Pilots who film indoors, in crowds and close to walls need a small camera drone whose propellers cannot cut what they touch. They already own motors, electronics, cameras and batteries, and want a bare kit to fit them to: a ducted frame for a four-rotor camera drone with 3-inch propellers. It must pack into a camera bag and survive everyday bumps.

The maker is a small moulding and machining shop. It stocks no carbon-fibre laminate, and its filament printers run only rigid plastics.

| Item | Target or limit |
|---|---|
| Volume | 2,000 kits a year |
| Factory cost | €20 a kit, tooling spread over three years |
| Size, mounts included | 215 wide, 205 long, 55 mm high at most |
| Bare mass | 120 g at most |
| Motors | four M2 screws on a 12 mm circle; 4 N thrust each |
| Propellers | 76.2 mm diameter; blades 14 to 22 mm above the motor's seat; guarded all round |
| Controller boards | M2 holes on a 20 or 25.5 mm square; USB reachable in the closed frame |
| Pilot camera | 19 by 19 mm, up to 10 mm of body behind its M2 side screws; tilts 0 to 25° up |
| Action camera | 160 g; two 3 mm fingers with 15 mm round ends, M5 screw, 8 mm nut; tilt set by hand |
| Battery | 150 g, on a 20 mm strap |
| Antennas | two SMA bulkheads with 8 mm hexagons, two receiver aerials |
| Pull-out at 4 g | 6 N from the battery, 6.5 N from the action camera, 0.8 N from the antennas |
| Use | −5 to 40 °C; bumps a wall at 1.5 m/s without breaking |

# The design

**What the brief fixes**

Two 76.2 mm propellers abreast take most of the 215 mm width. The boards and pilot camera must live between them. The flight loads are small: 4 N up at each motor and 6.5 N at the action camera. Stiffness matters more than strength, because a leaning motor uses up the gap between blade and guard.

**Rings, and the bay between them**

The bore is 79.4 mm at its narrowest, which leaves 1.6 mm round the blade tips. Fore and aft, the rotor axes stand 81 mm apart, so neighbouring bores share one thin wall. Across, they stand 106 mm apart. That leaves 23.2 mm between the ring walls at the waist, and the bay opens to 45.8 mm between the middle posts, where the boards sit.

| Option | Result |
|---|---|
| Motors 129 mm apart, using the full 215 mm | waist grows to 46 mm, but both plates get wider and heavier, and nothing in the brief needs the room |
| Four separate rings | two posts each make eight, against six, and there are more joints to line up |
| All four rings in one moulding | a tool for 192 by 167 mm, with no way out for a slide that shapes the bay side |
| **Two alike twin-ring halves** | one tool; each half is about 86 by 167 mm and its bay side is open to a slide |

The cost aim decides this. The half is symmetric fore and aft, so the same moulding turned round serves on the other side. One mould makes all 4,000 pieces a year.

The outer wall is only a band from 16.3 to 28.8 mm above the underside of the bottom plate. The blades turn from 17 to 25 mm, inside it. Toward the bay the wall runs nearly the full height, because there it also holds the plates.

**Carrying the motors**

The motors could sit on moulded spokes or on arms of the bottom plate. Each pad has two arms, 5.8 by 3 mm, with 41.7 mm from the motor axis to the root. Taking each arm as a plain cantilever with half the thrust:

- Root stress: 2 N × 41.7 mm / 8.7 mm³ = 9.6 MPa, small for carbon-fibre laminate.
- Lean in phenolic at about 8 GPa: 2 × 41.7² / (2 × 8,000 × 13.05) = 0.017 rad. At 22 mm above the seat this is 0.4 mm.
- The same section in polycarbonate at 2.3 GPa leans 1.3 mm, most of the 1.6 mm gap.
- Carbon laminate with plies at 0, 90 and ±45°, since the arms run aslant, has about 40 GPa, five times phenolic: 0.017 / 5 × 22 = 0.07 mm.

So the arms belong to the plate. They pass through notches in the ducts with about 0.3 mm each side, so they do not bear on the rings.

The shop stocks no carbon laminate. Phenolic would be cheap and quick to rout, but soft. Aluminium would be stiffer, but the two plates would weigh about 34 g in phenolic and about 66 g in aluminium (×2.7/1.4), which takes a 92 g frame to 124 g. In carbon they weigh about 38 g (34 × 1.55/1.4) and the frame 96 g. So both plates are carbon, bought in ready cut.

**Closing the sandwich**

The ducts are clamped between the plates at six posts, each with a metal standoff inside. Plastic alone would relax under the screws, and metal alone would let the ducts rattle. The moulded posts are 27 mm long and the standoffs 26.9 mm, so the plates squeeze the plastic by 0.1 mm and then close on metal. The grip is roughly 0.1/27 × 2,300 MPa × 18 mm² of mean section = 150 N a post.

Moulded posts may vary by about 0.25 mm each way between lots, more than the squeeze itself. Each lot is therefore measured and its standoffs faced to suit, within 0.02 mm. The standoffs are hexagonal and sit in hexagonal sleeves, so they cannot turn with their screws.

**Nose and tail**

Symmetry gives both ends the same pair of tabs, 19.2 mm apart. At the nose they hold the pilot camera on an upright slot. With the screw at the top, 16.3 mm high, the lower rear corner of the camera at 30° is 10 sin 30° + 9.5 cos 30° = 13.2 mm below it, just clear of the 3 mm plate.

At the tail the tabs hold the antenna mount. One screw a side clamps them to a cross standoff. Friction alone could let the mount swing, so a key on each arm stands in the tab's second slot, 7.8 mm from the screw axis.

The action camera sits on a soft three-prong mount above the nose. Three metal bushes carry its screws' force to the top plate, so the soft base is squeezed by only 0.2 mm.

**Boards and wires**

- The bottom plate has the 20 and 25.5 mm patterns, both straight, and the board's USB socket faces the tail. A slot in a duct wall would be a shorter way out, but its plug would sit in the blades' path, where a motor started on the bench could cut a hand. So the walls there are closed, and an 80 mm extension lead runs down the bay and out under the cross standoff, to a socket behind the tail and clear of the rings.
- The lead's plug and socket bodies are at most 12.5 by 7 mm. The bay is 20.2 mm wide at its waist, between the ledges on the ring walls; the exit is 19.4 mm wide between the end posts and 14 − 3.3 − 3 = 7.7 mm high under the antenna mount's barrel. A cable tie through the two rear windows of the bottom plate holds the lead against a pull.
- Spacers put the board's socket at least 3 + 7/2 = 6.5 mm high, so that the plug clears the plate. A board over 30 mm square must keep its corners below or above the lugs on the rings, which stand 9 to 12 mm high.
- Motor leads lie on the inner arms and enter through notches that stand 3 mm above them.
- Ten diamond vents in each ring open the bay to the air.
- The battery strap passes through two side windows in the top plate.

**Pieces**

| Piece | Material | Process, and what it asks |
|---|---|---|
| Bottom plate, 3 mm; top plate, 2 mm | carbon-fibre laminate | bought in, routed in one set-up; inside corners of 1.1 mm for a 2 mm bit; edges sanded, as motor leads lie on them |
| Duct half, 2 | PC, for toughness in the cold | injection moulded with two slides; 0.6° draft, walls 1.7 mm at the parting and 1.3 mm at the ends |
| Camera mount, antenna mount | TPU | moulded, since the printers cannot run it; one slide and two slides |
| Standoff, 6; cross standoff, 1 | aluminium 6061-T6 | turned from 3.5 mm hexagon bar, tapped M2 |
| Bush, 3 | aluminium 6061-T6 | turned from 5 mm bar |

Bought parts are nine M2×8 and six M2×6 button screws, one M2 lock nut, and the USB lead with its cable tie. The lead has a USB-C or micro plug, to suit the buyer's board. The screws have nylon locking patches, because liquid threadlocker can craze polycarbonate.

**Assembly and repair**

1. Push the cross standoff into the antenna mount, bring a duct half in from each side, and drive the two tail screws. They sit 14 mm high, so a straight driver passes under the band.
2. Lower this group onto the bottom plate and drop in the six standoffs.
3. Fix the camera mount, with its bushes, to the top plate by the rear screw and nut.
4. Lay the top plate in its recess, then drive six screws above and six below.

The buyer fits motors, boards and pilot camera before the top plate goes on, and pushes the USB lead in from the tail, plug first. Later, six top screws open the bay.

**Check against the brief**

| Target | Verdict |
|---|---|
| Volume | not shown: one duct tool and two mount tools must yield 8,000 mouldings a year, and the lathe 20,000 turned pieces; the machine hours must be worked out |
| Cost | not costed; the shared duct tool serves it, but the carbon plates and the USB lead add to it and must be priced against the €20 |
| Size | met: 192 × 182 × 49.5 mm, on its screw heads |
| Mass | estimated at 96 g; a heavier piece-by-piece tally gives 109 g; the USB lead adds about 5 g to either; to be weighed |
| Motors, thrust | pattern met; about 0.07 mm lean calculated, to be tested |
| Propellers | met: 1.6 mm tip gap at rest, unbroken band outside; the wall's openings face only the bay |
| Boards, USB | patterns met; USB met by the extension lead, whose 7 mm bodies pass the 7.7 mm exit at the tail |
| Pilot camera | met: with the screw at the top of its slot, the body clears the plate by about 0.5 mm at 25°; 30° only just fits |
| Action camera | joint fits; grip and sway to be tested |
| Battery | strap fits: the windows are at least 20 mm long over 5.7 mm of their width; plate stiffness to be tested |
| Antennas | 8.2 mm seats take the SMA hexagons, and two ears have 3.8 mm holes for the receiver aerials; room behind the SMA panel is limited, see below |
| 4 g pull-out | to be tested |
| Cold, heat and bumps | to be tested |

The model leaves out the extension lead and its tie, which go loose in the box.

The weak spots that stay open:

- **Plate stiffness.** This is the main risk. I expect phenolic to be too soft for regular flying, which is what the brief's pilots do, so every kit has carbon plates. The stiffness tests must be run on them.
- **SMA bodies.** The sockets' axes converge inward. Two straight 5 mm bodies clash beyond about 10 mm behind the panel. Buyers must be asked how long theirs are; for longer ones the 28° splay of the hood's faces must be reduced.
- **Standoff lots.** Standoffs must stay with their lot of ducts.
- **Pilot camera screws.** At the top of the slot they can be reached only from inside the duct. The instructions must call for an angled hex key, with the propeller off.

design.py (build123d, millimetres) builds the pieces and their assembly, and ends with product, the parts list, where each made piece names the folder of its shop programs. Its other words: bodies: what moves as one, the first standing still; joints: a tree, each at 0 in the pose drawn; order: each copy with the way it comes from, and how far; show: about six seconds of the product at work; carries: the load of its use; yearly: how many are made in a year; spec: the ratings, loads, sizes and flows of such a product; tools: tool points with their payload; tolerances: datums, sizes and fits that matter, by piece.

FILE: design.py
"""Frame kit for a ducted 3-inch camera quadcopter. x to the right, y forward, z up."""
from functools import cache
from math import acos, atan2, cos, degrees, hypot, radians, sin, tan

from build123d import *


# Layout. Heights count from the underside of the bottom plate.
MOTOR_X, MOTOR_Y = 53, 40.5
END_POST = (12.9, 70.8)
MID_POST = (26.1, 0)
BOTTOM_T, TOP_T = 3, 2
BAY_H = 27
BAY_TOP = BOTTOM_T + BAY_H
DECK = BAY_TOP + TOP_T
MOTORS = [(sx * MOTOR_X, sy * MOTOR_Y) for sx in (1, -1) for sy in (1, -1)]
HALF_POSTS = [END_POST, MID_POST, (END_POST[0], -END_POST[1])]
POSTS = [(sx * x, y) for sx in (1, -1) for x, y in HALF_POSTS]

# Fasteners
M2, M2_PITCH, M2_CLEAR = 2, 0.4, 2.2
HEAD_D, HEAD_H, HEAD_RIM, KEY_AF = 3.5, 1.3, 0.35, 1.3
SHORT_SCREW, LONG_SCREW, TIP_CHAMFER = 6, 8, 0.25
NUT_AF, NUT_H, COLLAR_H, COLLAR_D = 4, 1.6, 0.6, (3.8, 3.2)
STANDOFF_AF, STANDOFF_CHAMFER = 3.5, 30  # hexagon bar; only its corners are chamfered, at this angle
NIP = 0.1  # the plates squeeze the moulded posts by this much before they close on the standoffs
STANDOFF_BAND = 0.02  # plus or minus; the length is set for each lot of mouldings, to NIP under its posts
STANDOFF_L = BAY_H - NIP
BUSH_D, BUSH_L, BUSH_CHAMFER = 3.5, 2.2, 0.1  # carries a screw's force through the soft camera mount to the top plate
BUSH_FLANGE_D, BUSH_FLANGE_T = 5, 0.5  # squeezes the mount's base by 0.2 mm
TAP_DEPTH, DRILL_DEPTH, DRILL_POINT = 6.5, 8.5, 118

CORNER_R = 1.1  # left by a 2 mm router bit
SIDE_X = 29.7
TOP_ARC_R, BOTTOM_ARC_R = 41.4, 41.7
SHOULDER, LUG_TIP = (19.3, 65), (14, 73.7)
LUG_INNER_X, END_NOTCH = 9.2, (6.5, 69)
WINDOW_ARC_R = 44.6  # the windows keep a rib along each duct
SPINE_X, ROW_X = 2.2, 9.4
CENTRE_WINDOW = [(SPINE_X, -5.3), (ROW_X, -11.6), (ROW_X, 11.6), (SPINE_X, 5.3)]
SLANT_WINDOW = [(SPINE_X, 9.9), (ROW_X, 16), (ROW_X, 26.7), (SPINE_X, 20.5)]
WAIST_WINDOW = [(SPINE_X, 25.1), (10, 31.5), (10, 40), (SPINE_X, 43.9)]
FAN_WINDOW = [(SPINE_X, 48.4), (9.5, 43.9), (13, 58.5), (SPINE_X, 53.8)]
END_WINDOW = [(SPINE_X, 57.7), (12.4, 62.2), (10.2, 66), (SPINE_X, 66)]
NOSE_WINDOW = [(3, 51), (10, 47), (13, 58.5), (3, 54.2)]  # leaves a seat for the camera mount's nut
STRAP_WINDOW = [(14.7, -20), (22.4, -20), (22.4, 20), (14.7, 20)]  # takes a 20 mm battery strap
PAD_D, PAD_HOLE_D, MOTOR_PCD = 18, 5, 12  # 14xx and 15xx motors: 4 x M2 on a 12 mm circle
STRUT_W, STRUT_L = 5.8, 46.5
INNER_STRUT, OUTER_STRUT = 223, 146  # directions from the front right motor
STACK_SMALL, STACK_WHOOP = 20, 25.5  # standard M2 patterns of a controller stack and of an all-in-one board; the USB socket faces the tail
STACK_WINDOW, STACK_WINDOW_CHAMFER = (13, 20), 3
WIRE_WINDOW = [(SPINE_X, 20.5), (11, 20.5), (11, 28)]

# Duct half
DRAFT = 0.6
PARTING, DRAW = 17, 18  # the walls are thickest at the parting, and taper over DRAW each way
BORE_R = 39.7  # leaves 1.6 mm round a 76.2 mm propeller
WALL, GUSSET_WALL = 1.7, 1.5
RING_R = BORE_R + WALL
SKIRT_Z, BAND_BOTTOM, BAND_TOP, RIM_TOP = -0.5, 16.3, 28.8, 31.7
END_RAMP, MID_RAMP, RAMP_R = (24.5, 40), (34, 44.5), 15  # x where the rim drops to the band
END_ARCH, MID_ARCH, FOOT_R = (28.3, 41.5, 24), (36.5, 47.4, 20), 5  # x where the skirt rises to the band, and radius
FLANGE_W, FLANGE_T, FLANGE_BEVEL, FLANGE_END_X = 1.5, 2, 0.8, 14.3
POST_R, POST_FLARE = 3.2, 10
SLEEVE_AF = STANDOFF_AF + 0.2  # slips over a standoff and keeps it from turning
BRIDGE_X, BRIDGE_R, CROSS_WALL_X, WEB_W = 78.7, 4, 28.3, 30
CHEEK_ROOT = (19.8, 63.8)  # where the wall from the end post meets the ring
CORE_R = 0.95  # on the corners of the mould's cores
REBATE_R, REBATE_PLAY = 41.15, 0.25
LEDGE_R, LEDGE_T, LEDGE_Y = 42.9, 1.3, (25, 55)  # the plates lie on these
NOTCH_W, WIRE_NOTCH_Z = 6.5, 6
VENT_Y, VENT_Z, VENT_PITCH, VENT_LARGE, VENT_SMALL = 40, 20.2, 10, 4.7, 3.3
TAB_X, TAB_T = 9.6, 1.6  # takes a 19 mm micro camera, one M2 screw a side
TAB_TIP_Y, TAB_KNEE_Y, TAB_Z = 60, 65, (11.3, 17.8, 26)
PIVOT_Y, PIVOT_Z = 63.1, 16.3  # top of the screw slot in each tab: from here the pilot camera looks 30 degrees up
TAIL_Z = 14  # its foot, for the tail screws: a straight driver passes under the band
DRIVER_NOTCH_Z = PIVOT_Z + 1
KEY_Y, KEY_Z, KEY_L = 66, 21.2, 5.6  # the upper slot in each tab
SHELF_ANGLE, SHELF_R, SHELF_W, SHELF_Z, SHELF_T = 211.5, 45.2, 10, 9, 3  # a lug on the bay side of each ring
SHELF_HOLE_R, SHELF_PITCH, SHELF_PILOT, SHELF_SLOT = 43.3, 6.8, 1.7, (1.4, 2.8)  # two M2 screws for an upper deck, and a cable tie
EJECTOR, EJECTOR_D, EJECTOR_DEPTH = (30.5, 76.8), 3, 0.1  # the ejector pin's mark on each cheek

# Soft mounts
GRIP = 0.1  # their holes are this much smaller than the bushes and the standoff that they keep
ON_CORNER = 30  # turns a hexagon to stand on a corner

# Camera mount, from the prongs' axis and the top plate. GoPro joint: 3 mm finger, 3.2 mm slots, M5 screw and nut
CAMERA_Y, CAMERA_Z = 58.4, 9.4
BASE_T, BASE_TAIL_Y, BASE_WAIST = 2.4, -15.2, (9.6, -8.8)
BASE_SHOULDER, BASE_LUG, BASE_LUG_INNER, BASE_NOTCH = (18, 10.4), (14.6, 16), (10.4, 15.6), (6.8, 9.4)
BASE_ARC_R, BASE_SCREW_Y = 36, -11.8
PRONGS_W, PRONG_FOOT, PRONG_R, PLINTH_H = 18, 16.8, 6.8, 0.8
FINGER_T, SLOT_W, SLOT_R, SLOT_CORNER_R = 3, 3.2, 8, 0.4
M5_CLEAR, M5_POCKET_AF, M5_POCKET_DEPTH = 5.2, 7.8, 2.6  # the pocket stretches over the 8 mm nut, and keeps it
MOUNT_SCREWS = [(END_POST[0], END_POST[1] - CAMERA_Y), (-END_POST[0], END_POST[1] - CAMERA_Y), (0, BASE_SCREW_Y)]

# Antenna mount, from the lower edge of the hood's open face
HOOD_Y, HOOD_Z = -76, 25.5
SPLAY = 28  # of the two socket faces, in plan
BELT, CROWN = (13.2, 14, 7.8), (7, 5.6, 16.4)  # half width, length and height of the hood
HOOD_WALL, ROOF_T, CHIN_L = 2.5, 1.8, 9
SMA_D, SMA_X, SMA_Z = 6.5, 6.4, 12.1  # sockets for 1/4-36 SMA bulkheads
SMA_PANEL, SMA_SEAT_AF, SMA_SEAT_DEPTH = 1.6, 8.2, 2.5  # the flat seat inside, for the bulkhead's 8 mm hexagon
WHIP_D, WHIP_Z, WHIP_TILT, LEAD_Z = 3.8, 15.4, 40, 3.6
EAR_X, EAR_T, EAR_KNEE, EAR_L, EAR_CHAMFER = 14, 2.6, 12.4, 23, 2
EAR_ROOT, EAR_HOLE_D, EAR_HOLE_L = (7, 6), 3.8, 18.2
ARM_T, ARM_HEEL_Y, ARM_NOSE_Y, ARM_NOSE_H = 2.2, -4, 21, 4  # the arms lie against the tail tabs and under the top plate
BARREL_R, BARREL_TANGENTS = 3.3, (220, 340)  # joins the arms round the cross standoff
BARREL_AF = STANDOFF_AF - GRIP
KEY_W, KEY_H, KEY_CHAMFER = 2.1, 2, 0.3  # a key on each arm stands in the upper slot of its tab, so that the mount cannot swing
CROSS_L = 2 * TAB_X  # the standoff between the tail tabs


def polar(centre, r, angle):
    return centre[0] + r * cos(radians(angle)), centre[1] + r * sin(radians(angle))


def outline(*corners):
    """A polygon; a corner with a third number is rounded to that radius."""
    with BuildSketch() as shape:
        with BuildLine():
            Polyline([c[:2] for c in corners], close=True)
        make_face()
        for c in corners:
            if len(c) == 3:
                fillet(shape.vertices().sort_by_distance((*c[:2], 0))[0], c[2])
    return shape.sketch if shape.face().normal_at().Z > 0 else Sketch([-shape.face()])


def both_sides(half):
    """The corners of a right half, followed by their mirror images."""
    return [*half, *((-c[0], *c[1:]) for c in reversed(half) if c[0])]


def hexagon(across_flats, turn=0):
    """Unturned, two of its corners lie on x."""
    with BuildSketch() as shape:
        RegularPolygon(across_flats / 2, 6, major_radius=False, rotation=turn)
    return shape.sketch


def shoulder_x(y, play):
    """x of the plates' slanted end edge at y, moved outward by play."""
    dx, dy = LUG_TIP[0] - SHOULDER[0], LUG_TIP[1] - SHOULDER[1]
    return SHOULDER[0] + (y - SHOULDER[1]) * dx / dy + play * hypot(dx, dy) / dy


# ---------------------------------------------------------------- carbon plates
def body_plan(arc_r):
    """The waisted outline that both plates share."""
    end = [(SIDE_X, 0), (SIDE_X, MOTOR_Y), (shoulder_x(TAB_TIP_Y, 0), TAB_TIP_Y), LUG_TIP, (LUG_INNER_X, LUG_TIP[1]), END_NOTCH]
    with BuildSketch() as plan:
        add(outline(*both_sides([*((x, -y) for x, y in reversed(end[1:])), *end[1:]])))
        with Locations(MOTORS):
            Circle(arc_r, mode=Mode.SUBTRACT)
    return plan.sketch


def lattice(windows, way):
    """Pairs of windows with rounded corners, toward the nose (1) or the tail (-1)."""
    with BuildSketch() as holes:
        for corners in windows:
            add(outline(*((x, way * y) for x, y in corners)))
        with Locations(MOTORS):
            Circle(WINDOW_ARC_R, mode=Mode.SUBTRACT)
        fillet(holes.vertices(), CORNER_R)
        mirror(about=Plane.YZ)
    return holes.sketch


def strut_plan(width, angle):
    """A strip from the front right motor toward the body."""
    with BuildSketch() as strip:
        with Locations(Location(MOTORS[0], angle)):
            Rectangle(STRUT_L, width, align=(Align.MIN, Align.CENTER))
    return strip.sketch


@cache
def make_top_plate():
    with BuildPart() as plate:
        with BuildSketch() as plan:
            add(body_plan(TOP_ARC_R))
            fillet(plan.vertices(), CORNER_R)
            add(lattice([CENTRE_WINDOW, STRAP_WINDOW, SLANT_WINDOW, WAIST_WINDOW, NOSE_WINDOW, END_WINDOW], 1), mode=Mode.SUBTRACT)
            add(lattice([SLANT_WINDOW, WAIST_WINDOW, FAN_WINDOW, END_WINDOW], -1), mode=Mode.SUBTRACT)
        extrude(amount=TOP_T)
        with Locations(*POSTS, (0, CAMERA_Y + BASE_SCREW_Y)):
            Hole(M2_CLEAR / 2)
    return plate.part


@cache
def make_bottom_plate():
    with BuildPart() as plate:
        with BuildSketch() as plan:
            add([strut_plan(STRUT_W, INNER_STRUT), strut_plan(STRUT_W, OUTER_STRUT)])
            with Locations(MOTORS[0]):
                Circle(PAD_D / 2)
            mirror(about=Plane.XZ)
            mirror(about=Plane.YZ)
            add(body_plan(BOTTOM_ARC_R))
            fillet(plan.vertices(), CORNER_R)
            for way in (1, -1):
                add(lattice([WIRE_WINDOW, WAIST_WINDOW, FAN_WINDOW, END_WINDOW], way), mode=Mode.SUBTRACT)
        extrude(amount=BOTTOM_T)
        with BuildSketch() as window:
            Rectangle(*STACK_WINDOW)
            chamfer(window.vertices(), STACK_WINDOW_CHAMFER)
            fillet(window.vertices(), CORNER_R)
        extrude(amount=BOTTOM_T, mode=Mode.SUBTRACT)
        with Locations(MOTORS):
            Hole(PAD_HOLE_D / 2)
            with PolarLocations(MOTOR_PCD / 2, 4):
                Hole(M2_CLEAR / 2)
        with Locations(POSTS):
            Hole(M2_CLEAR / 2)
        for pitch in (STACK_SMALL, STACK_WHOOP):
            with GridLocations(pitch, pitch, 2, 2):
                Hole(M2_CLEAR / 2)
    return plate.part


# ---------------------------------------------------------------- duct half (the right one; turned round, it is the left)
RING = MOTORS[0]
RINGS = MOTORS[:2]
POST_DX, POST_DY = END_POST[0] - MOTOR_X, END_POST[1] - MOTOR_Y
CHEEK_ANGLE = degrees(atan2(POST_DY, POST_DX) - acos((RING_R - POST_R) / hypot(POST_DX, POST_DY)))  # the cheek is tangent to ring and post
RING_END = MOTOR_Y + RING_R
FAR = 100  # beyond the moulding on every side


def drafted(sketch, amount, plane):
    """The sketch, set on the plane and drawn out from it with the mould's draft."""
    solids = []
    for face in sketch.faces():
        with BuildPart() as drawn:
            extrude(face, amount=amount, dir=(0, 0, 1))
            draft(drawn.faces().filter_by(Plane.XY, reverse=True), Plane.XY, DRAFT)
        solids.append(plane * drawn.solid())
    return Part(solids)


def level(z, way=1):
    """A level plane that looks up or down."""
    return Plane((0, 0, z), x_dir=(1, 0, 0), z_dir=(0, 0, way))


def hull_plan(grow):
    """Rings, cheeks, end posts and bridge as seen from above, grown outward."""
    with BuildSketch() as plan:
        with Locations(RING):
            Circle(RING_R + grow)
        with Locations(END_POST):
            Circle(POST_R + grow)
        add(outline(END_POST, CHEEK_ROOT, RING, polar(RING, RING_R + grow, CHEEK_ANGLE), polar(END_POST, POST_R + grow, CHEEK_ANGLE)))
        mirror(about=Plane.XZ)
        with Locations((MOTOR_X, 0)):
            Rectangle(BRIDGE_X + grow - MOTOR_X, WEB_W, align=(Align.MIN, Align.CENTER))
        fillet(plan.vertices().filter_by_position(Axis.X, BRIDGE_X + grow - 0.01, BRIDGE_X + grow + 0.01), BRIDGE_R - grow)
    return plan.sketch


def wall_plan():
    """The outside of all walls at the parting: the hull, the cross wall and the middle post."""
    flank = polar(MID_POST, POST_R, 90 + POST_FLARE)
    with BuildSketch() as plan:
        add(outline(MID_POST, (MOTOR_X, 0), (MOTOR_X, WEB_W / 2), (CROSS_WALL_X, WEB_W / 2), (CROSS_WALL_X, flank[1] + (CROSS_WALL_X - flank[0]) * tan(radians(POST_FLARE))), flank))
        mirror(about=Plane.XZ)
        with Locations(MID_POST):
            Circle(POST_R)
        add(hull_plan(0))
        fillet(plan.vertices().filter_by(lambda v: abs(v.X - CROSS_WALL_X) < 0.01), CORE_R)
    return plan.sketch


def waisted_core(r):
    """A round core that is narrowest at the parting."""
    wide = r + DRAW * tan(radians(DRAFT))
    with BuildPart() as core:
        revolve(Plane.XZ * outline((0, PARTING - DRAW), (wide, PARTING - DRAW), (r, PARTING), (wide, PARTING + DRAW), (0, PARTING + DRAW)), Axis.Z)
    return core.part


def sleeve_core():
    """The hexagonal core of a post, narrowest at the parting."""
    wide = hexagon(SLEEVE_AF + 2 * DRAW * tan(radians(DRAFT)))
    return [drafted(wide, DRAW, level(PARTING - way * DRAW, way)) for way in (1, -1)]


def above_rim(ramp, drop=0):
    """Side view of all that lies above the rim."""
    return outline((0, RIM_TOP - drop), (ramp[0], RIM_TOP - drop, RAMP_R), (ramp[1], BAND_TOP - drop, RAMP_R), (FAR, BAND_TOP - drop), (FAR, FAR), (0, FAR))


def below_skirt(arch):
    """Side view of all that lies below the skirt and the band."""
    return outline((0, SKIRT_Z), (0, -FAR), (FAR, -FAR), (FAR, BAND_BOTTOM), (arch[1], BAND_BOTTOM, arch[2]), (arch[0], SKIRT_Z, FOOT_R))


def channel_side(grow=0):
    """Side view of the channel between the flanges. It opens both ways from the rings' middle, for the two slides."""
    def t(x):
        return FLANGE_T - grow - abs(x - MOTOR_X) * tan(radians(DRAFT))
    (foot, knee, r), (high, low) = END_ARCH, END_RAMP
    back = t(foot) * tan(atan2(BAND_BOTTOM - SKIRT_Z, knee - foot) / 2)
    return outline((0, SKIRT_Z + t(0)), (foot - back, SKIRT_Z + t(foot), FOOT_R - t(foot)),
                   (knee - back, BAND_BOTTOM + 2 * t(MOTOR_X) - t(knee), r + t(knee)), (FAR, BAND_BOTTOM + t(FAR)),
                   (FAR, BAND_TOP - t(FAR)), (MOTOR_X, BAND_TOP - t(MOTOR_X)),
                   (low, BAND_TOP - t(low), RAMP_R), (high, RIM_TOP - t(high), RAMP_R), (0, RIM_TOP - t(0)))


def flange_plan(width):
    """Where the flanges run: round the outside, from one end post to the other."""
    bay = [(0, FAR), (FLANGE_END_X - REBATE_PLAY, FAR), (FLANGE_END_X - REBATE_PLAY, END_POST[1]), (MOTOR_X, END_POST[1])]
    with BuildSketch() as plan:
        add(hull_plan(width))
        add(outline(*bay, *((x, -y) for x, y in reversed(bay))), mode=Mode.SUBTRACT)
    return plan.sketch


def flanges():
    """The two bevelled flanges that stiffen band and cheeks."""
    plan = flange_plan(FLANGE_W)
    rim = hull_plan(FLANGE_W).face().outer_wire()
    with BuildPart() as ribs:
        extrude(level(PARTING - DRAW) * plan, amount=2 * DRAW)
        for side in (above_rim(END_RAMP), below_skirt(END_ARCH)):
            extrude(Plane.XZ * side, amount=FAR, both=True, mode=Mode.SUBTRACT)
        outside = ribs.edges().filter_by(Axis.Z, reverse=True).filter_by(lambda e: rim.distance_to((*tuple(e @ 0.5)[:2], 0)) < 0.01)
        chamfer(outside, FLANGE_BEVEL)
        extrude(Plane.XZ * channel_side(), amount=FAR, both=True, mode=Mode.SUBTRACT)
    return ribs.part


def tab_openings():
    """The two slots of a tab, as seen along x."""
    with BuildSketch() as openings:
        with Locations((PIVOT_Y, (TAIL_Z + PIVOT_Z) / 2)):
            SlotCenterToCenter(PIVOT_Z - TAIL_Z, M2_CLEAR, rotation=90)
        with Locations((KEY_Y, KEY_Z)):
            SlotOverall(KEY_L, M2_CLEAR, rotation=90)
    return Plane.YZ * openings.sketch


def camera_tab():
    """The tab on an end post: the pilot camera pivots on it at the nose, and the antenna mount is fixed to it at the tail."""
    root = END_POST[1]
    with BuildPart() as tab:
        half = drafted(outline((TAB_X, TAB_TIP_Y), (TAB_X + TAB_T, TAB_TIP_Y), (TAB_X + TAB_T, root), (TAB_X, root)), DRAW, level(PARTING))
        add([half, half.mirror(level(PARTING))])
        side = outline((TAB_TIP_Y - 1, TAB_Z[0]), (root + 1, TAB_Z[0]), (root + 1, TAB_Z[2]), (TAB_KNEE_Y, TAB_Z[2]), (TAB_TIP_Y, TAB_Z[1]), (TAB_TIP_Y - 1, TAB_Z[1]))
        extrude(Plane.YZ * side, amount=END_POST[0], mode=Mode.INTERSECT)
        extrude(tab_openings(), amount=END_POST[0], mode=Mode.SUBTRACT)
    return tab.part


def shelf_openings():
    """The two screw holes and the tie slot of the front ring's lug."""
    with BuildSketch() as openings:
        with Locations(Location(polar(RING, SHELF_HOLE_R, SHELF_ANGLE), SHELF_ANGLE)):
            Rectangle(*SHELF_SLOT)
            with GridLocations(0, SHELF_PITCH, 1, 2):
                Circle(SHELF_PILOT / 2)
    return openings.sketch


def shelf():
    """The lug on the bay side of the front ring."""
    with BuildPart() as lug:
        with BuildSketch(Plane.XY.offset(SHELF_Z)) as plan:
            with Locations(Location(polar(RING, SHELF_R, SHELF_ANGLE), SHELF_ANGLE)):
                Rectangle(SHELF_R - BORE_R, SHELF_W, align=(Align.MAX, Align.CENTER))
            fillet(plan.vertices(), CORE_R)
            add(shelf_openings(), mode=Mode.SUBTRACT)
        extrude(amount=SHELF_T)
    return lug.part


def notch_cores(angle, top):
    """The notches that straddle a strut of each ring."""
    core = drafted(strut_plan(NOTCH_W, angle), top - (PARTING - DRAW), level(PARTING - DRAW))
    return [core, core.mirror(Plane.XZ)]


def rebate_plan(side_x):
    """The recess that a plate lies in."""
    end = [(side_x, MOTOR_Y), (shoulder_x(TAB_TIP_Y, REBATE_PLAY), TAB_TIP_Y), (FLANGE_END_X, LUG_TIP[1]), (FLANGE_END_X, FAR), (0, FAR)]
    with BuildSketch() as plan:
        add(outline(*end, *((x, -y) for x, y in reversed(end))))
        with Locations(RINGS):
            Circle(REBATE_R, mode=Mode.SUBTRACT)
    return plan.sketch


def cheek_core():
    """The hollow behind a cheek, open below."""
    with BuildSketch() as plan:
        add(outline(RING, polar(RING, BORE_R, CHEEK_ANGLE), polar(END_POST, POST_R - WALL, CHEEK_ANGLE), END_POST))
        add(outline((0, MOTOR_Y), (shoulder_x(MOTOR_Y, WALL), MOTOR_Y), (shoulder_x(RING_END, WALL), RING_END), (0, RING_END)), mode=Mode.SUBTRACT)
        with Locations(RING):
            Circle(RING_R, mode=Mode.SUBTRACT)
        add(strut_plan(NOTCH_W + 2 * LEDGE_T, OUTER_STRUT), mode=Mode.SUBTRACT)
        fillet(plan.vertices(), CORE_R)
    with BuildPart() as core:
        add(drafted(plan.sketch, DECK, level(PARTING - DRAW)))
        extrude(Plane.XZ * above_rim(END_RAMP, FLANGE_T), amount=FAR, both=True, mode=Mode.SUBTRACT)
    return core.part


def gusset_plan():
    """The two three-cornered holes between the rings."""
    with BuildSketch() as plan:
        with Locations((CROSS_WALL_X + GUSSET_WALL, 0)):
            Rectangle(BRIDGE_X - CROSS_WALL_X - 2 * GUSSET_WALL, WEB_W, align=(Align.MIN, Align.CENTER))
        with Locations(RINGS):
            Circle(BORE_R + GUSSET_WALL, mode=Mode.SUBTRACT)
        fillet(plan.vertices(), CORE_R)
    return plan.sketch


def vent_cores():
    """The diamond vents of both rings: two rows of large ones, small ones between."""
    with BuildSketch() as vents:
        with Locations((VENT_Y, VENT_Z), (-VENT_Y, VENT_Z)):
            with GridLocations(VENT_PITCH, VENT_PITCH, 3, 2):
                Rectangle(VENT_LARGE, VENT_LARGE, rotation=45)
            with GridLocations(VENT_PITCH, 0, 4, 1):
                Rectangle(VENT_SMALL, VENT_SMALL, rotation=45)
    return drafted(vents.sketch, VENT_PITCH, Plane.YZ.offset(TAB_X))


@cache
def make_duct_half():
    bottom = level(PARTING - DRAW)
    with BuildPart() as duct:
        # walls, and the ledges for the plates
        add([drafted(wall_plan(), DRAW, level(PARTING, way)) for way in (1, -1)])
        with BuildSketch(Plane.XY.offset(BOTTOM_T), Plane.XY.offset(BAY_TOP - LEDGE_T)):
            with Locations(RING):
                Circle(LEDGE_R)
            with Locations((0, LEDGE_Y[0])):
                Rectangle(MID_POST[0], LEDGE_Y[1] - LEDGE_Y[0], align=Align.MIN, mode=Mode.INTERSECT)
            mirror(about=Plane.XZ)
        extrude(amount=LEDGE_T)
        # side view: the middle between the rings, then nose and tail
        for side in (above_rim(MID_RAMP), below_skirt(MID_ARCH)):
            extrude(Plane.XZ * side, amount=MOTOR_Y, both=True, mode=Mode.SUBTRACT)
        for side in (above_rim(END_RAMP), below_skirt(END_ARCH)):
            for way in (1, -1):
                extrude(Plane.XZ.offset(way * MOTOR_Y) * side, amount=way * FAR, mode=Mode.SUBTRACT)
        add([flanges(), camera_tab(), camera_tab().mirror(Plane.XZ), shelf(), shelf().mirror(Plane.XZ)])
        # bores, sleeves for the standoffs, and the cored hollows
        with Locations(RINGS):
            add(waisted_core(BORE_R), mode=Mode.SUBTRACT)
        with Locations(HALF_POSTS):
            add(sleeve_core(), mode=Mode.SUBTRACT)
        add([drafted(gusset_plan(), DRAW, level(PARTING - way * DRAW, way)) for way in (1, -1)], mode=Mode.SUBTRACT)
        add([cheek_core(), cheek_core().mirror(Plane.XZ)], mode=Mode.SUBTRACT)
        # rebates for the plates, and notches for struts, motor leads and driver
        extrude(Plane.XY.offset(BAY_TOP) * rebate_plan(CROSS_WALL_X + 2 * WALL), amount=TOP_T, mode=Mode.SUBTRACT)
        add(drafted(rebate_plan(CROSS_WALL_X + 2 * WALL), BOTTOM_T - bottom.origin.Z, bottom), mode=Mode.SUBTRACT)
        add([*notch_cores(INNER_STRUT, WIRE_NOTCH_Z), *notch_cores(OUTER_STRUT, DRIVER_NOTCH_Z)], mode=Mode.SUBTRACT)
        # vents
        add([vent_cores()], mode=Mode.SUBTRACT)
        # ejector marks
        with BuildPart(mode=Mode.SUBTRACT):
            extrude(Plane.XZ * above_rim(END_RAMP, EJECTOR_DEPTH), amount=FAR, both=True)
            with BuildSketch():
                with Locations(EJECTOR, (EJECTOR[0], -EJECTOR[1])):
                    Circle(EJECTOR_D / 2)
            extrude(amount=DECK, mode=Mode.INTERSECT)
    return duct.part


# ---------------------------------------------------------------- soft mounts
@cache
def make_camera_mount():
    foot = (PRONG_FOOT / 2, BASE_T + PLINTH_H)
    lean = degrees(atan2(foot[1] - CAMERA_Z, foot[0]) + acos(PRONG_R / hypot(foot[0], foot[1] - CAMERA_Z)))
    with BuildPart() as mount:
        with BuildSketch() as base:
            with BuildLine():
                Polyline((0, BASE_TAIL_Y), BASE_WAIST)
                RadiusArc(BASE_WAIST, BASE_SHOULDER, BASE_ARC_R)
                Polyline(BASE_SHOULDER, BASE_LUG, BASE_LUG_INNER, BASE_NOTCH, (0, BASE_NOTCH[1]), (0, BASE_TAIL_Y))
            make_face()
            mirror(about=Plane.YZ)
            fillet(base.vertices(), CORNER_R)
        extrude(amount=BASE_T, dir=(0, 0, 1))
        with BuildSketch(Plane.YZ):
            with Locations((0, CAMERA_Z)):
                Circle(PRONG_R)
            add(outline(*both_sides([(foot[0], BASE_T / 2), foot, polar((0, CAMERA_Z), PRONG_R, lean)])))
        extrude(amount=PRONGS_W / 2, both=True)
        with BuildSketch(Plane.XZ) as slots:
            with Locations((0, CAMERA_Z)):
                with GridLocations(FINGER_T + SLOT_W, 0, 2, 1):
                    Rectangle(SLOT_W, SLOT_R, align=(Align.CENTER, Align.MIN))
            fillet(slots.vertices().group_by(Axis.Y)[-1], SLOT_CORNER_R)
        revolve(axis=Axis((0, 0, CAMERA_Z), (1, 0, 0)), mode=Mode.SUBTRACT)
        with Locations(Plane.YZ * Pos(0, CAMERA_Z)):
            Cylinder(M5_CLEAR / 2, PRONGS_W, mode=Mode.SUBTRACT)
        extrude(Plane.YZ.offset(-PRONGS_W / 2) * Pos(0, CAMERA_Z) * hexagon(M5_POCKET_AF, ON_CORNER), amount=M5_POCKET_DEPTH, mode=Mode.SUBTRACT)
        with Locations(MOUNT_SCREWS):
            Hole((BUSH_D - GRIP) / 2)
    return mount.part


def hood_plan(half, length, z, splay=SPLAY):
    """A level section of the antenna hood: open face in front, a ridge behind."""
    return Plane.XY.offset(z) * outline(*both_sides([(0, -length), (half, half * tan(radians(splay)) - length), (half, 0)]))


BARREL = (-PIVOT_Y - HOOD_Y, TAIL_Z - HOOD_Z)
FACE_SLOPE = (BELT[1] - CROWN[1]) / (CROWN[2] - BELT[2])
SIDE_SLOPE = (BELT[0] - CROWN[0]) / (CROWN[2] - BELT[2])


def on_face(x, z):
    """A point on one of the hood's two socket faces."""
    return Vector(x, abs(x) * tan(radians(SPLAY)) - BELT[1] + (z - BELT[2]) * FACE_SLOPE, z)


def socket_plane():
    """The outer face at the right socket, with x toward the side wall."""
    facing = Vector(tan(radians(SPLAY)), -1, FACE_SLOPE).normalized()
    side = Vector(1, 0, SIDE_SLOPE)
    return Plane(on_face(SMA_X, SMA_Z), x_dir=side - facing * side.dot(facing), z_dir=facing)


def hood_room(wall, roof):
    """The room in the hood, inside walls and a roof of these thicknesses."""
    with BuildPart() as room:
        loft([hood_plan(TAB_X - ARM_T + HOOD_WALL - wall, EAR_ROOT[1] + HOOD_WALL - wall, 0, SPLAY / 4),
              hood_plan(BELT[0] - wall, BELT[1] - wall, BELT[2]),
              hood_plan(CROWN[0] + roof * SIDE_SLOPE - wall, CROWN[1] + roof * FACE_SLOPE - wall, CROWN[2] - roof)], ruled=True)
    return room.part


@cache
def make_antenna_mount():
    arm_top = BAY_TOP - HOOD_Z
    with BuildPart() as mount:
        # hood, with its chin cut back
        extrude(hood_plan(*BELT[:2], 0), amount=BELT[2])
        loft([hood_plan(*BELT), hood_plan(*CROWN)], ruled=True)
        extrude(Plane.YZ * outline((-CHIN_L, 0), (-BELT[1], BELT[2]), (-BELT[1], 0)), amount=BELT[0], both=True, mode=Mode.SUBTRACT)
        # right ear
        with BuildSketch():
            outer = EAR_X + EAR_T
            add(outline((BELT[0], -EAR_ROOT[1]), (outer, -EAR_KNEE), (outer, -EAR_L), (EAR_X, -EAR_L), (EAR_X, -EAR_KNEE - EAR_T / 2), (EAR_ROOT[0], -EAR_ROOT[1])))
        extrude(amount=BELT[2])
        chamfer(mount.edges().filter_by(Axis.X).group_by(Axis.Y)[0], EAR_CHAMFER)
        with Locations(Plane.YZ.offset(EAR_X) * Pos(-EAR_HOLE_L, BELT[2] / 2)):
            Hole(EAR_HOLE_D / 2)
        add(hood_room(HOOD_WALL, ROOF_T), mode=Mode.SUBTRACT)
        # right arm with its key, and the barrel for the cross standoff
        with BuildSketch(Plane.YZ.offset(TAB_X)):
            add(outline((ARM_HEEL_Y, 0), *(polar(BARREL, BARREL_R, angle) for angle in BARREL_TANGENTS),
                        (ARM_NOSE_Y, arm_top - ARM_NOSE_H), (ARM_NOSE_Y, arm_top), (ARM_HEEL_Y, arm_top)))
        extrude(amount=-ARM_T)
        with BuildSketch(Plane.YZ.offset(TAB_X)):
            with Locations((-KEY_Y - HOOD_Y, KEY_Z - HOOD_Z)):
                SlotOverall(KEY_L - M2_CLEAR + KEY_W, KEY_W, rotation=90)
        key = extrude(amount=KEY_H)
        chamfer(key.edges().group_by(Axis.X)[-1], KEY_CHAMFER)
        with Locations(Plane.YZ * Pos(*BARREL)):
            Cylinder(BARREL_R, CROSS_L)
        extrude(Plane.YZ * Pos(*BARREL) * hexagon(BARREL_AF), amount=TAB_X, mode=Mode.SUBTRACT)
        # right socket and its seat, then the left half
        with Locations(socket_plane()):
            Cylinder(SMA_D / 2, 2 * HOOD_WALL, mode=Mode.SUBTRACT)
        extrude(socket_plane().offset(-SMA_PANEL) * hexagon(SMA_SEAT_AF, ON_CORNER), amount=-SMA_SEAT_DEPTH, mode=Mode.SUBTRACT)
        split(bisect_by=Plane.YZ)
        mirror(about=Plane.YZ)
        # the holes on the ridge
        with Locations(Plane(on_face(0, WHIP_Z), z_dir=(0, -sin(radians(WHIP_TILT)), cos(radians(WHIP_TILT))))):
            Cylinder(WHIP_D / 2, 3 * HOOD_WALL, mode=Mode.SUBTRACT)
        with Locations(Plane.XZ.offset(CHIN_L) * Pos(0, LEAD_Z)):
            Cylinder(WHIP_D / 2, 3 * HOOD_WALL, mode=Mode.SUBTRACT)
    return mount.part


# ---------------------------------------------------------------- standoffs, bush and bought fasteners
def hexagon_standoff(length):
    drill_r, flat = (M2 - M2_PITCH) / 2, STANDOFF_AF / 2
    bevel = flat * tan(radians(STANDOFF_CHAMFER))
    with BuildPart() as standoff:
        extrude(hexagon(STANDOFF_AF), amount=length)
        hole = outline((0, 0), (M2 / 2, 0), (M2 / 2, TAP_DEPTH), (drill_r, TAP_DEPTH), (drill_r, DRILL_DEPTH - drill_r / tan(radians(DRILL_POINT / 2))), (0, DRILL_DEPTH))
        corners = outline((flat, 0), (2 * flat, 0), (2 * flat, bevel))
        for end in (Plane.XZ, Plane((0, 0, length), (1, 0, 0), (0, 1, 0))):
            for cut in (hole, corners):
                revolve(end * cut, Axis.Z, mode=Mode.SUBTRACT)
    return standoff.part


@cache
def make_standoff():
    return hexagon_standoff(STANDOFF_L)


@cache
def make_cross_standoff():
    return hexagon_standoff(CROSS_L)


@cache
def make_bush():
    upright = (Align.CENTER, Align.CENTER, Align.MIN)
    with BuildPart() as bush:
        Cylinder(BUSH_D / 2, BUSH_L, align=upright)
        chamfer(bush.edges().sort_by(Axis.Z)[0], BUSH_CHAMFER)
        with Locations((0, 0, BUSH_L)):
            Cylinder(BUSH_FLANGE_D / 2, BUSH_FLANGE_T, align=upright)
        Hole(M2_CLEAR / 2)
    return bush.part


@cache
def make_button_screw(length):
    with BuildPart() as screw:
        with BuildSketch(Plane.XZ):
            with BuildLine():
                Polyline((M2 / 2, HEAD_H), (0, HEAD_H), (0, -length), (M2 / 2 - TIP_CHAMFER, -length), (M2 / 2, TIP_CHAMFER - length),
                         (M2 / 2, 0), (HEAD_D / 2, 0), (HEAD_D / 2, HEAD_RIM))
                RadiusArc((HEAD_D / 2, HEAD_RIM), (M2 / 2, HEAD_H), -M2)
            make_face()
        revolve(axis=Axis.Z)
        with BuildSketch(Plane.XY.offset(HEAD_H)):
            RegularPolygon(KEY_AF / 2, 6, major_radius=False)
        extrude(amount=HEAD_RIM - HEAD_H, mode=Mode.SUBTRACT)
    return screw.part


@cache
def make_lock_nut():
    with BuildPart() as nut:
        extrude(hexagon(NUT_AF), amount=NUT_H)
        with Locations((0, 0, NUT_H)):
            Cone(COLLAR_D[0] / 2, COLLAR_D[1] / 2, COLLAR_H, align=(Align.CENTER, Align.CENTER, Align.MIN))
        Hole(M2 / 2)
    return nut.part


FLOOR = HEAD_H  # the frame stands on its six bottom screws
TAIL_SCREW = (-PIVOT_Y, FLOOR + TAIL_Z)
BUSH_TOP = FLOOR + DECK + BUSH_L + BUSH_FLANGE_T
STANDOFF_RIM = (M2 + STANDOFF_AF) / 4  # on the end faces, where the length is gauged
THRUST = 4  # newtons from each of the buyer's motors at full power

if __name__ == "__main__":
    duct, standoff, bush = make_duct_half(), make_standoff(), make_bush()
    short, long = make_button_screw(SHORT_SCREW), make_button_screw(LONG_SCREW)
    assembly = Compound(children=[
        Location((0, 0, FLOOR)) * make_bottom_plate(),  # Bottom plate-1
        Location((0, 0, FLOOR + BAY_TOP)) * make_top_plate(),  # Top plate-1
        *[Location((0, 0, FLOOR), turn) * duct for turn in (0, 180)],  # Duct half
        Location((0, CAMERA_Y, FLOOR + DECK)) * make_camera_mount(),  # Camera mount-1
        Location((0, HOOD_Y, FLOOR + HOOD_Z)) * make_antenna_mount(),  # Antenna mount-1
        *[Location((x, y, FLOOR + BOTTOM_T)) * standoff for x, y in POSTS],  # Standoff
        Location((-TAB_X, *TAIL_SCREW)) * Location(Plane.YZ) * make_cross_standoff(),  # Cross standoff-1
        *[Location((x, CAMERA_Y + y, FLOOR + DECK)) * bush for x, y in MOUNT_SCREWS],  # Bush
        *[Location((x, y, FLOOR), (180, 0, 0)) * long for x, y in POSTS],  # Long screw
        *[Location((x, CAMERA_Y + y, BUSH_TOP)) * long for x, y in MOUNT_SCREWS],  # Long screw
        *[Location((x, y, FLOOR + DECK)) * short for x, y in POSTS if y <= 0],  # Short screw
        *[Location((side * (TAB_X + TAB_T), *TAIL_SCREW), (0, side * 90, 0)) * short for side in (1, -1)],  # Short screw
        Location((0, CAMERA_Y + BASE_SCREW_Y, FLOOR + BAY_TOP), (180, 0, 0)) * make_lock_nut(),  # Lock nut-1
    ])


def copies(name, *numbers):
    return [f"{name}-{n}" for n in numbers]


def button_screw(length):
    return {"bought": f"button head socket screw M2x{length} with nylon locking patch", "material": "bolt steel 23MnB4", "finish": "nickel",
            "threads": [{"male": True, "d": M2, "pitch": M2_PITCH, "from": [0, 0, 0], "to": [0, 0, -length]}]}


def standoff_piece(folder, length):
    return {"folder": folder, "material": "aluminium 6061-T6", "finish": "black anodised aluminium",
            "threads": [{"male": False, "d": M2, "pitch": M2_PITCH, "from": [0, 0, a], "to": [0, 0, b]} for a, b in ((0, TAP_DEPTH), (length, length - TAP_DEPTH))]}


product = {
    "name": "Ducted 3-inch cinewhoop frame",
    "yearly": 2000,
    "pieces": {
        "Bottom plate": {"folder": "bottom_plate", "material": "carbon fibre laminate", "finish": "#38383a plastic"},  # both plates are bought in ready cut
        "Top plate": {"folder": "top_plate", "material": "carbon fibre laminate", "finish": "#38383a plastic"},
        "Duct half": {"folder": "duct_half", "material": "PC", "finish": "#2a2a2e plastic"},
        "Camera mount": {"folder": "camera_mount", "material": "TPU", "finish": "#303032 plastic"},  # 95 Shore A; moulded, as no printer here runs TPU
        "Antenna mount": {"folder": "antenna_mount", "material": "TPU", "finish": "#303032 plastic"},  # 95 Shore A; moulded, as no printer here runs TPU
        "Standoff": standoff_piece("standoff", STANDOFF_L),
        "Cross standoff": standoff_piece("cross_standoff", CROSS_L),
        "Bush": {"folder": "bush", "material": "aluminium 6061-T6", "finish": "black anodised aluminium"},
        "Long screw": button_screw(LONG_SCREW),
        "Short screw": button_screw(SHORT_SCREW),
        "Lock nut": {"bought": "ISO10511 M2"},
    },
    # The kit is sold bare, and is one rigid body. Its four rotor axes and two camera pivots are seats for the buyer's motors and cameras.
    "bodies": {"frame": ["Bottom plate-1"]},
    "joints": [],
    "order": [
        {"put": ["Bottom plate-1"]},
        {"group": "ducts", "steps": [
            {"put": ["Antenna mount-1"]},
            {"put": ["Cross standoff-1"], "from": [1, 0, 0], "travel": 25},
            {"put": ["Duct half-1"], "from": [1, 0, 0], "travel": 10},
            {"put": ["Short screw-5"], "from": [1, 0, 0], "travel": 20},
            {"put": ["Duct half-2"], "from": [-1, 0, 0], "travel": 10},
            {"put": ["Short screw-6"], "from": [-1, 0, 0], "travel": 20}]},
        {"put": ["@ducts"], "from": [0, 0, 1], "travel": 10},
        {"put": copies("Standoff", *range(1, 7)), "from": [0, 0, 1], "travel": 30},
        {"group": "deck", "steps": [
            {"put": ["Top plate-1"]},
            {"put": ["Camera mount-1"], "from": [0, 0, 1], "travel": 10},
            {"put": copies("Bush", 1, 2, 3), "from": [0, 0, 1], "travel": 18},
            {"put": ["Long screw-9"], "from": [0, 0, 1], "travel": 22},
            {"put": ["Lock nut-1"], "from": [0, 0, -1], "travel": 8}]},
        {"put": ["@deck"], "from": [0, 0, 1], "travel": 25},
        {"put": [*copies("Long screw", 7, 8), *copies("Short screw", 1, 2, 3, 4)], "from": [0, 0, 1], "travel": 22},
        {"put": copies("Long screw", *range(1, 7)), "from": [0, 0, -1], "travel": 12},
    ],
    "show": [],
    "tolerances": {"Standoff": {"datums": [[0, STANDOFF_RIM, 0]], "features": [{"at": [0, STANDOFF_RIM, STANDOFF_L], "place": STANDOFF_BAND}]}},
    "tools": [{"on": "Camera mount-1", "at": [0, CAMERA_Y, FLOOR + DECK + CAMERA_Z], "payload_kg": 0.16}],
    # battery, action camera and antennas in a 4 g pull-out
    "carries": [{"on": ["Top plate-1"], "newtons": 6}, {"on": ["Camera mount-1"], "newtons": 6.5}, {"on": ["Antenna mount-1"], "newtons": 0.8}],
    "spec": {"grams": 96, "size": [192, 183, 49],
             "mates": [["Bottom plate-1", face] for face in (f"PCD {MOTOR_PCD}", f"holes {STACK_SMALL}", f"holes {STACK_WHOOP}")],
             "loads": [{"on": "Bottom plate-1", "newtons": THRUST, "way": [0, 0, 1], "at": [x, y, FLOOR + BOTTOM_T]} for x, y in MOTORS]},
}
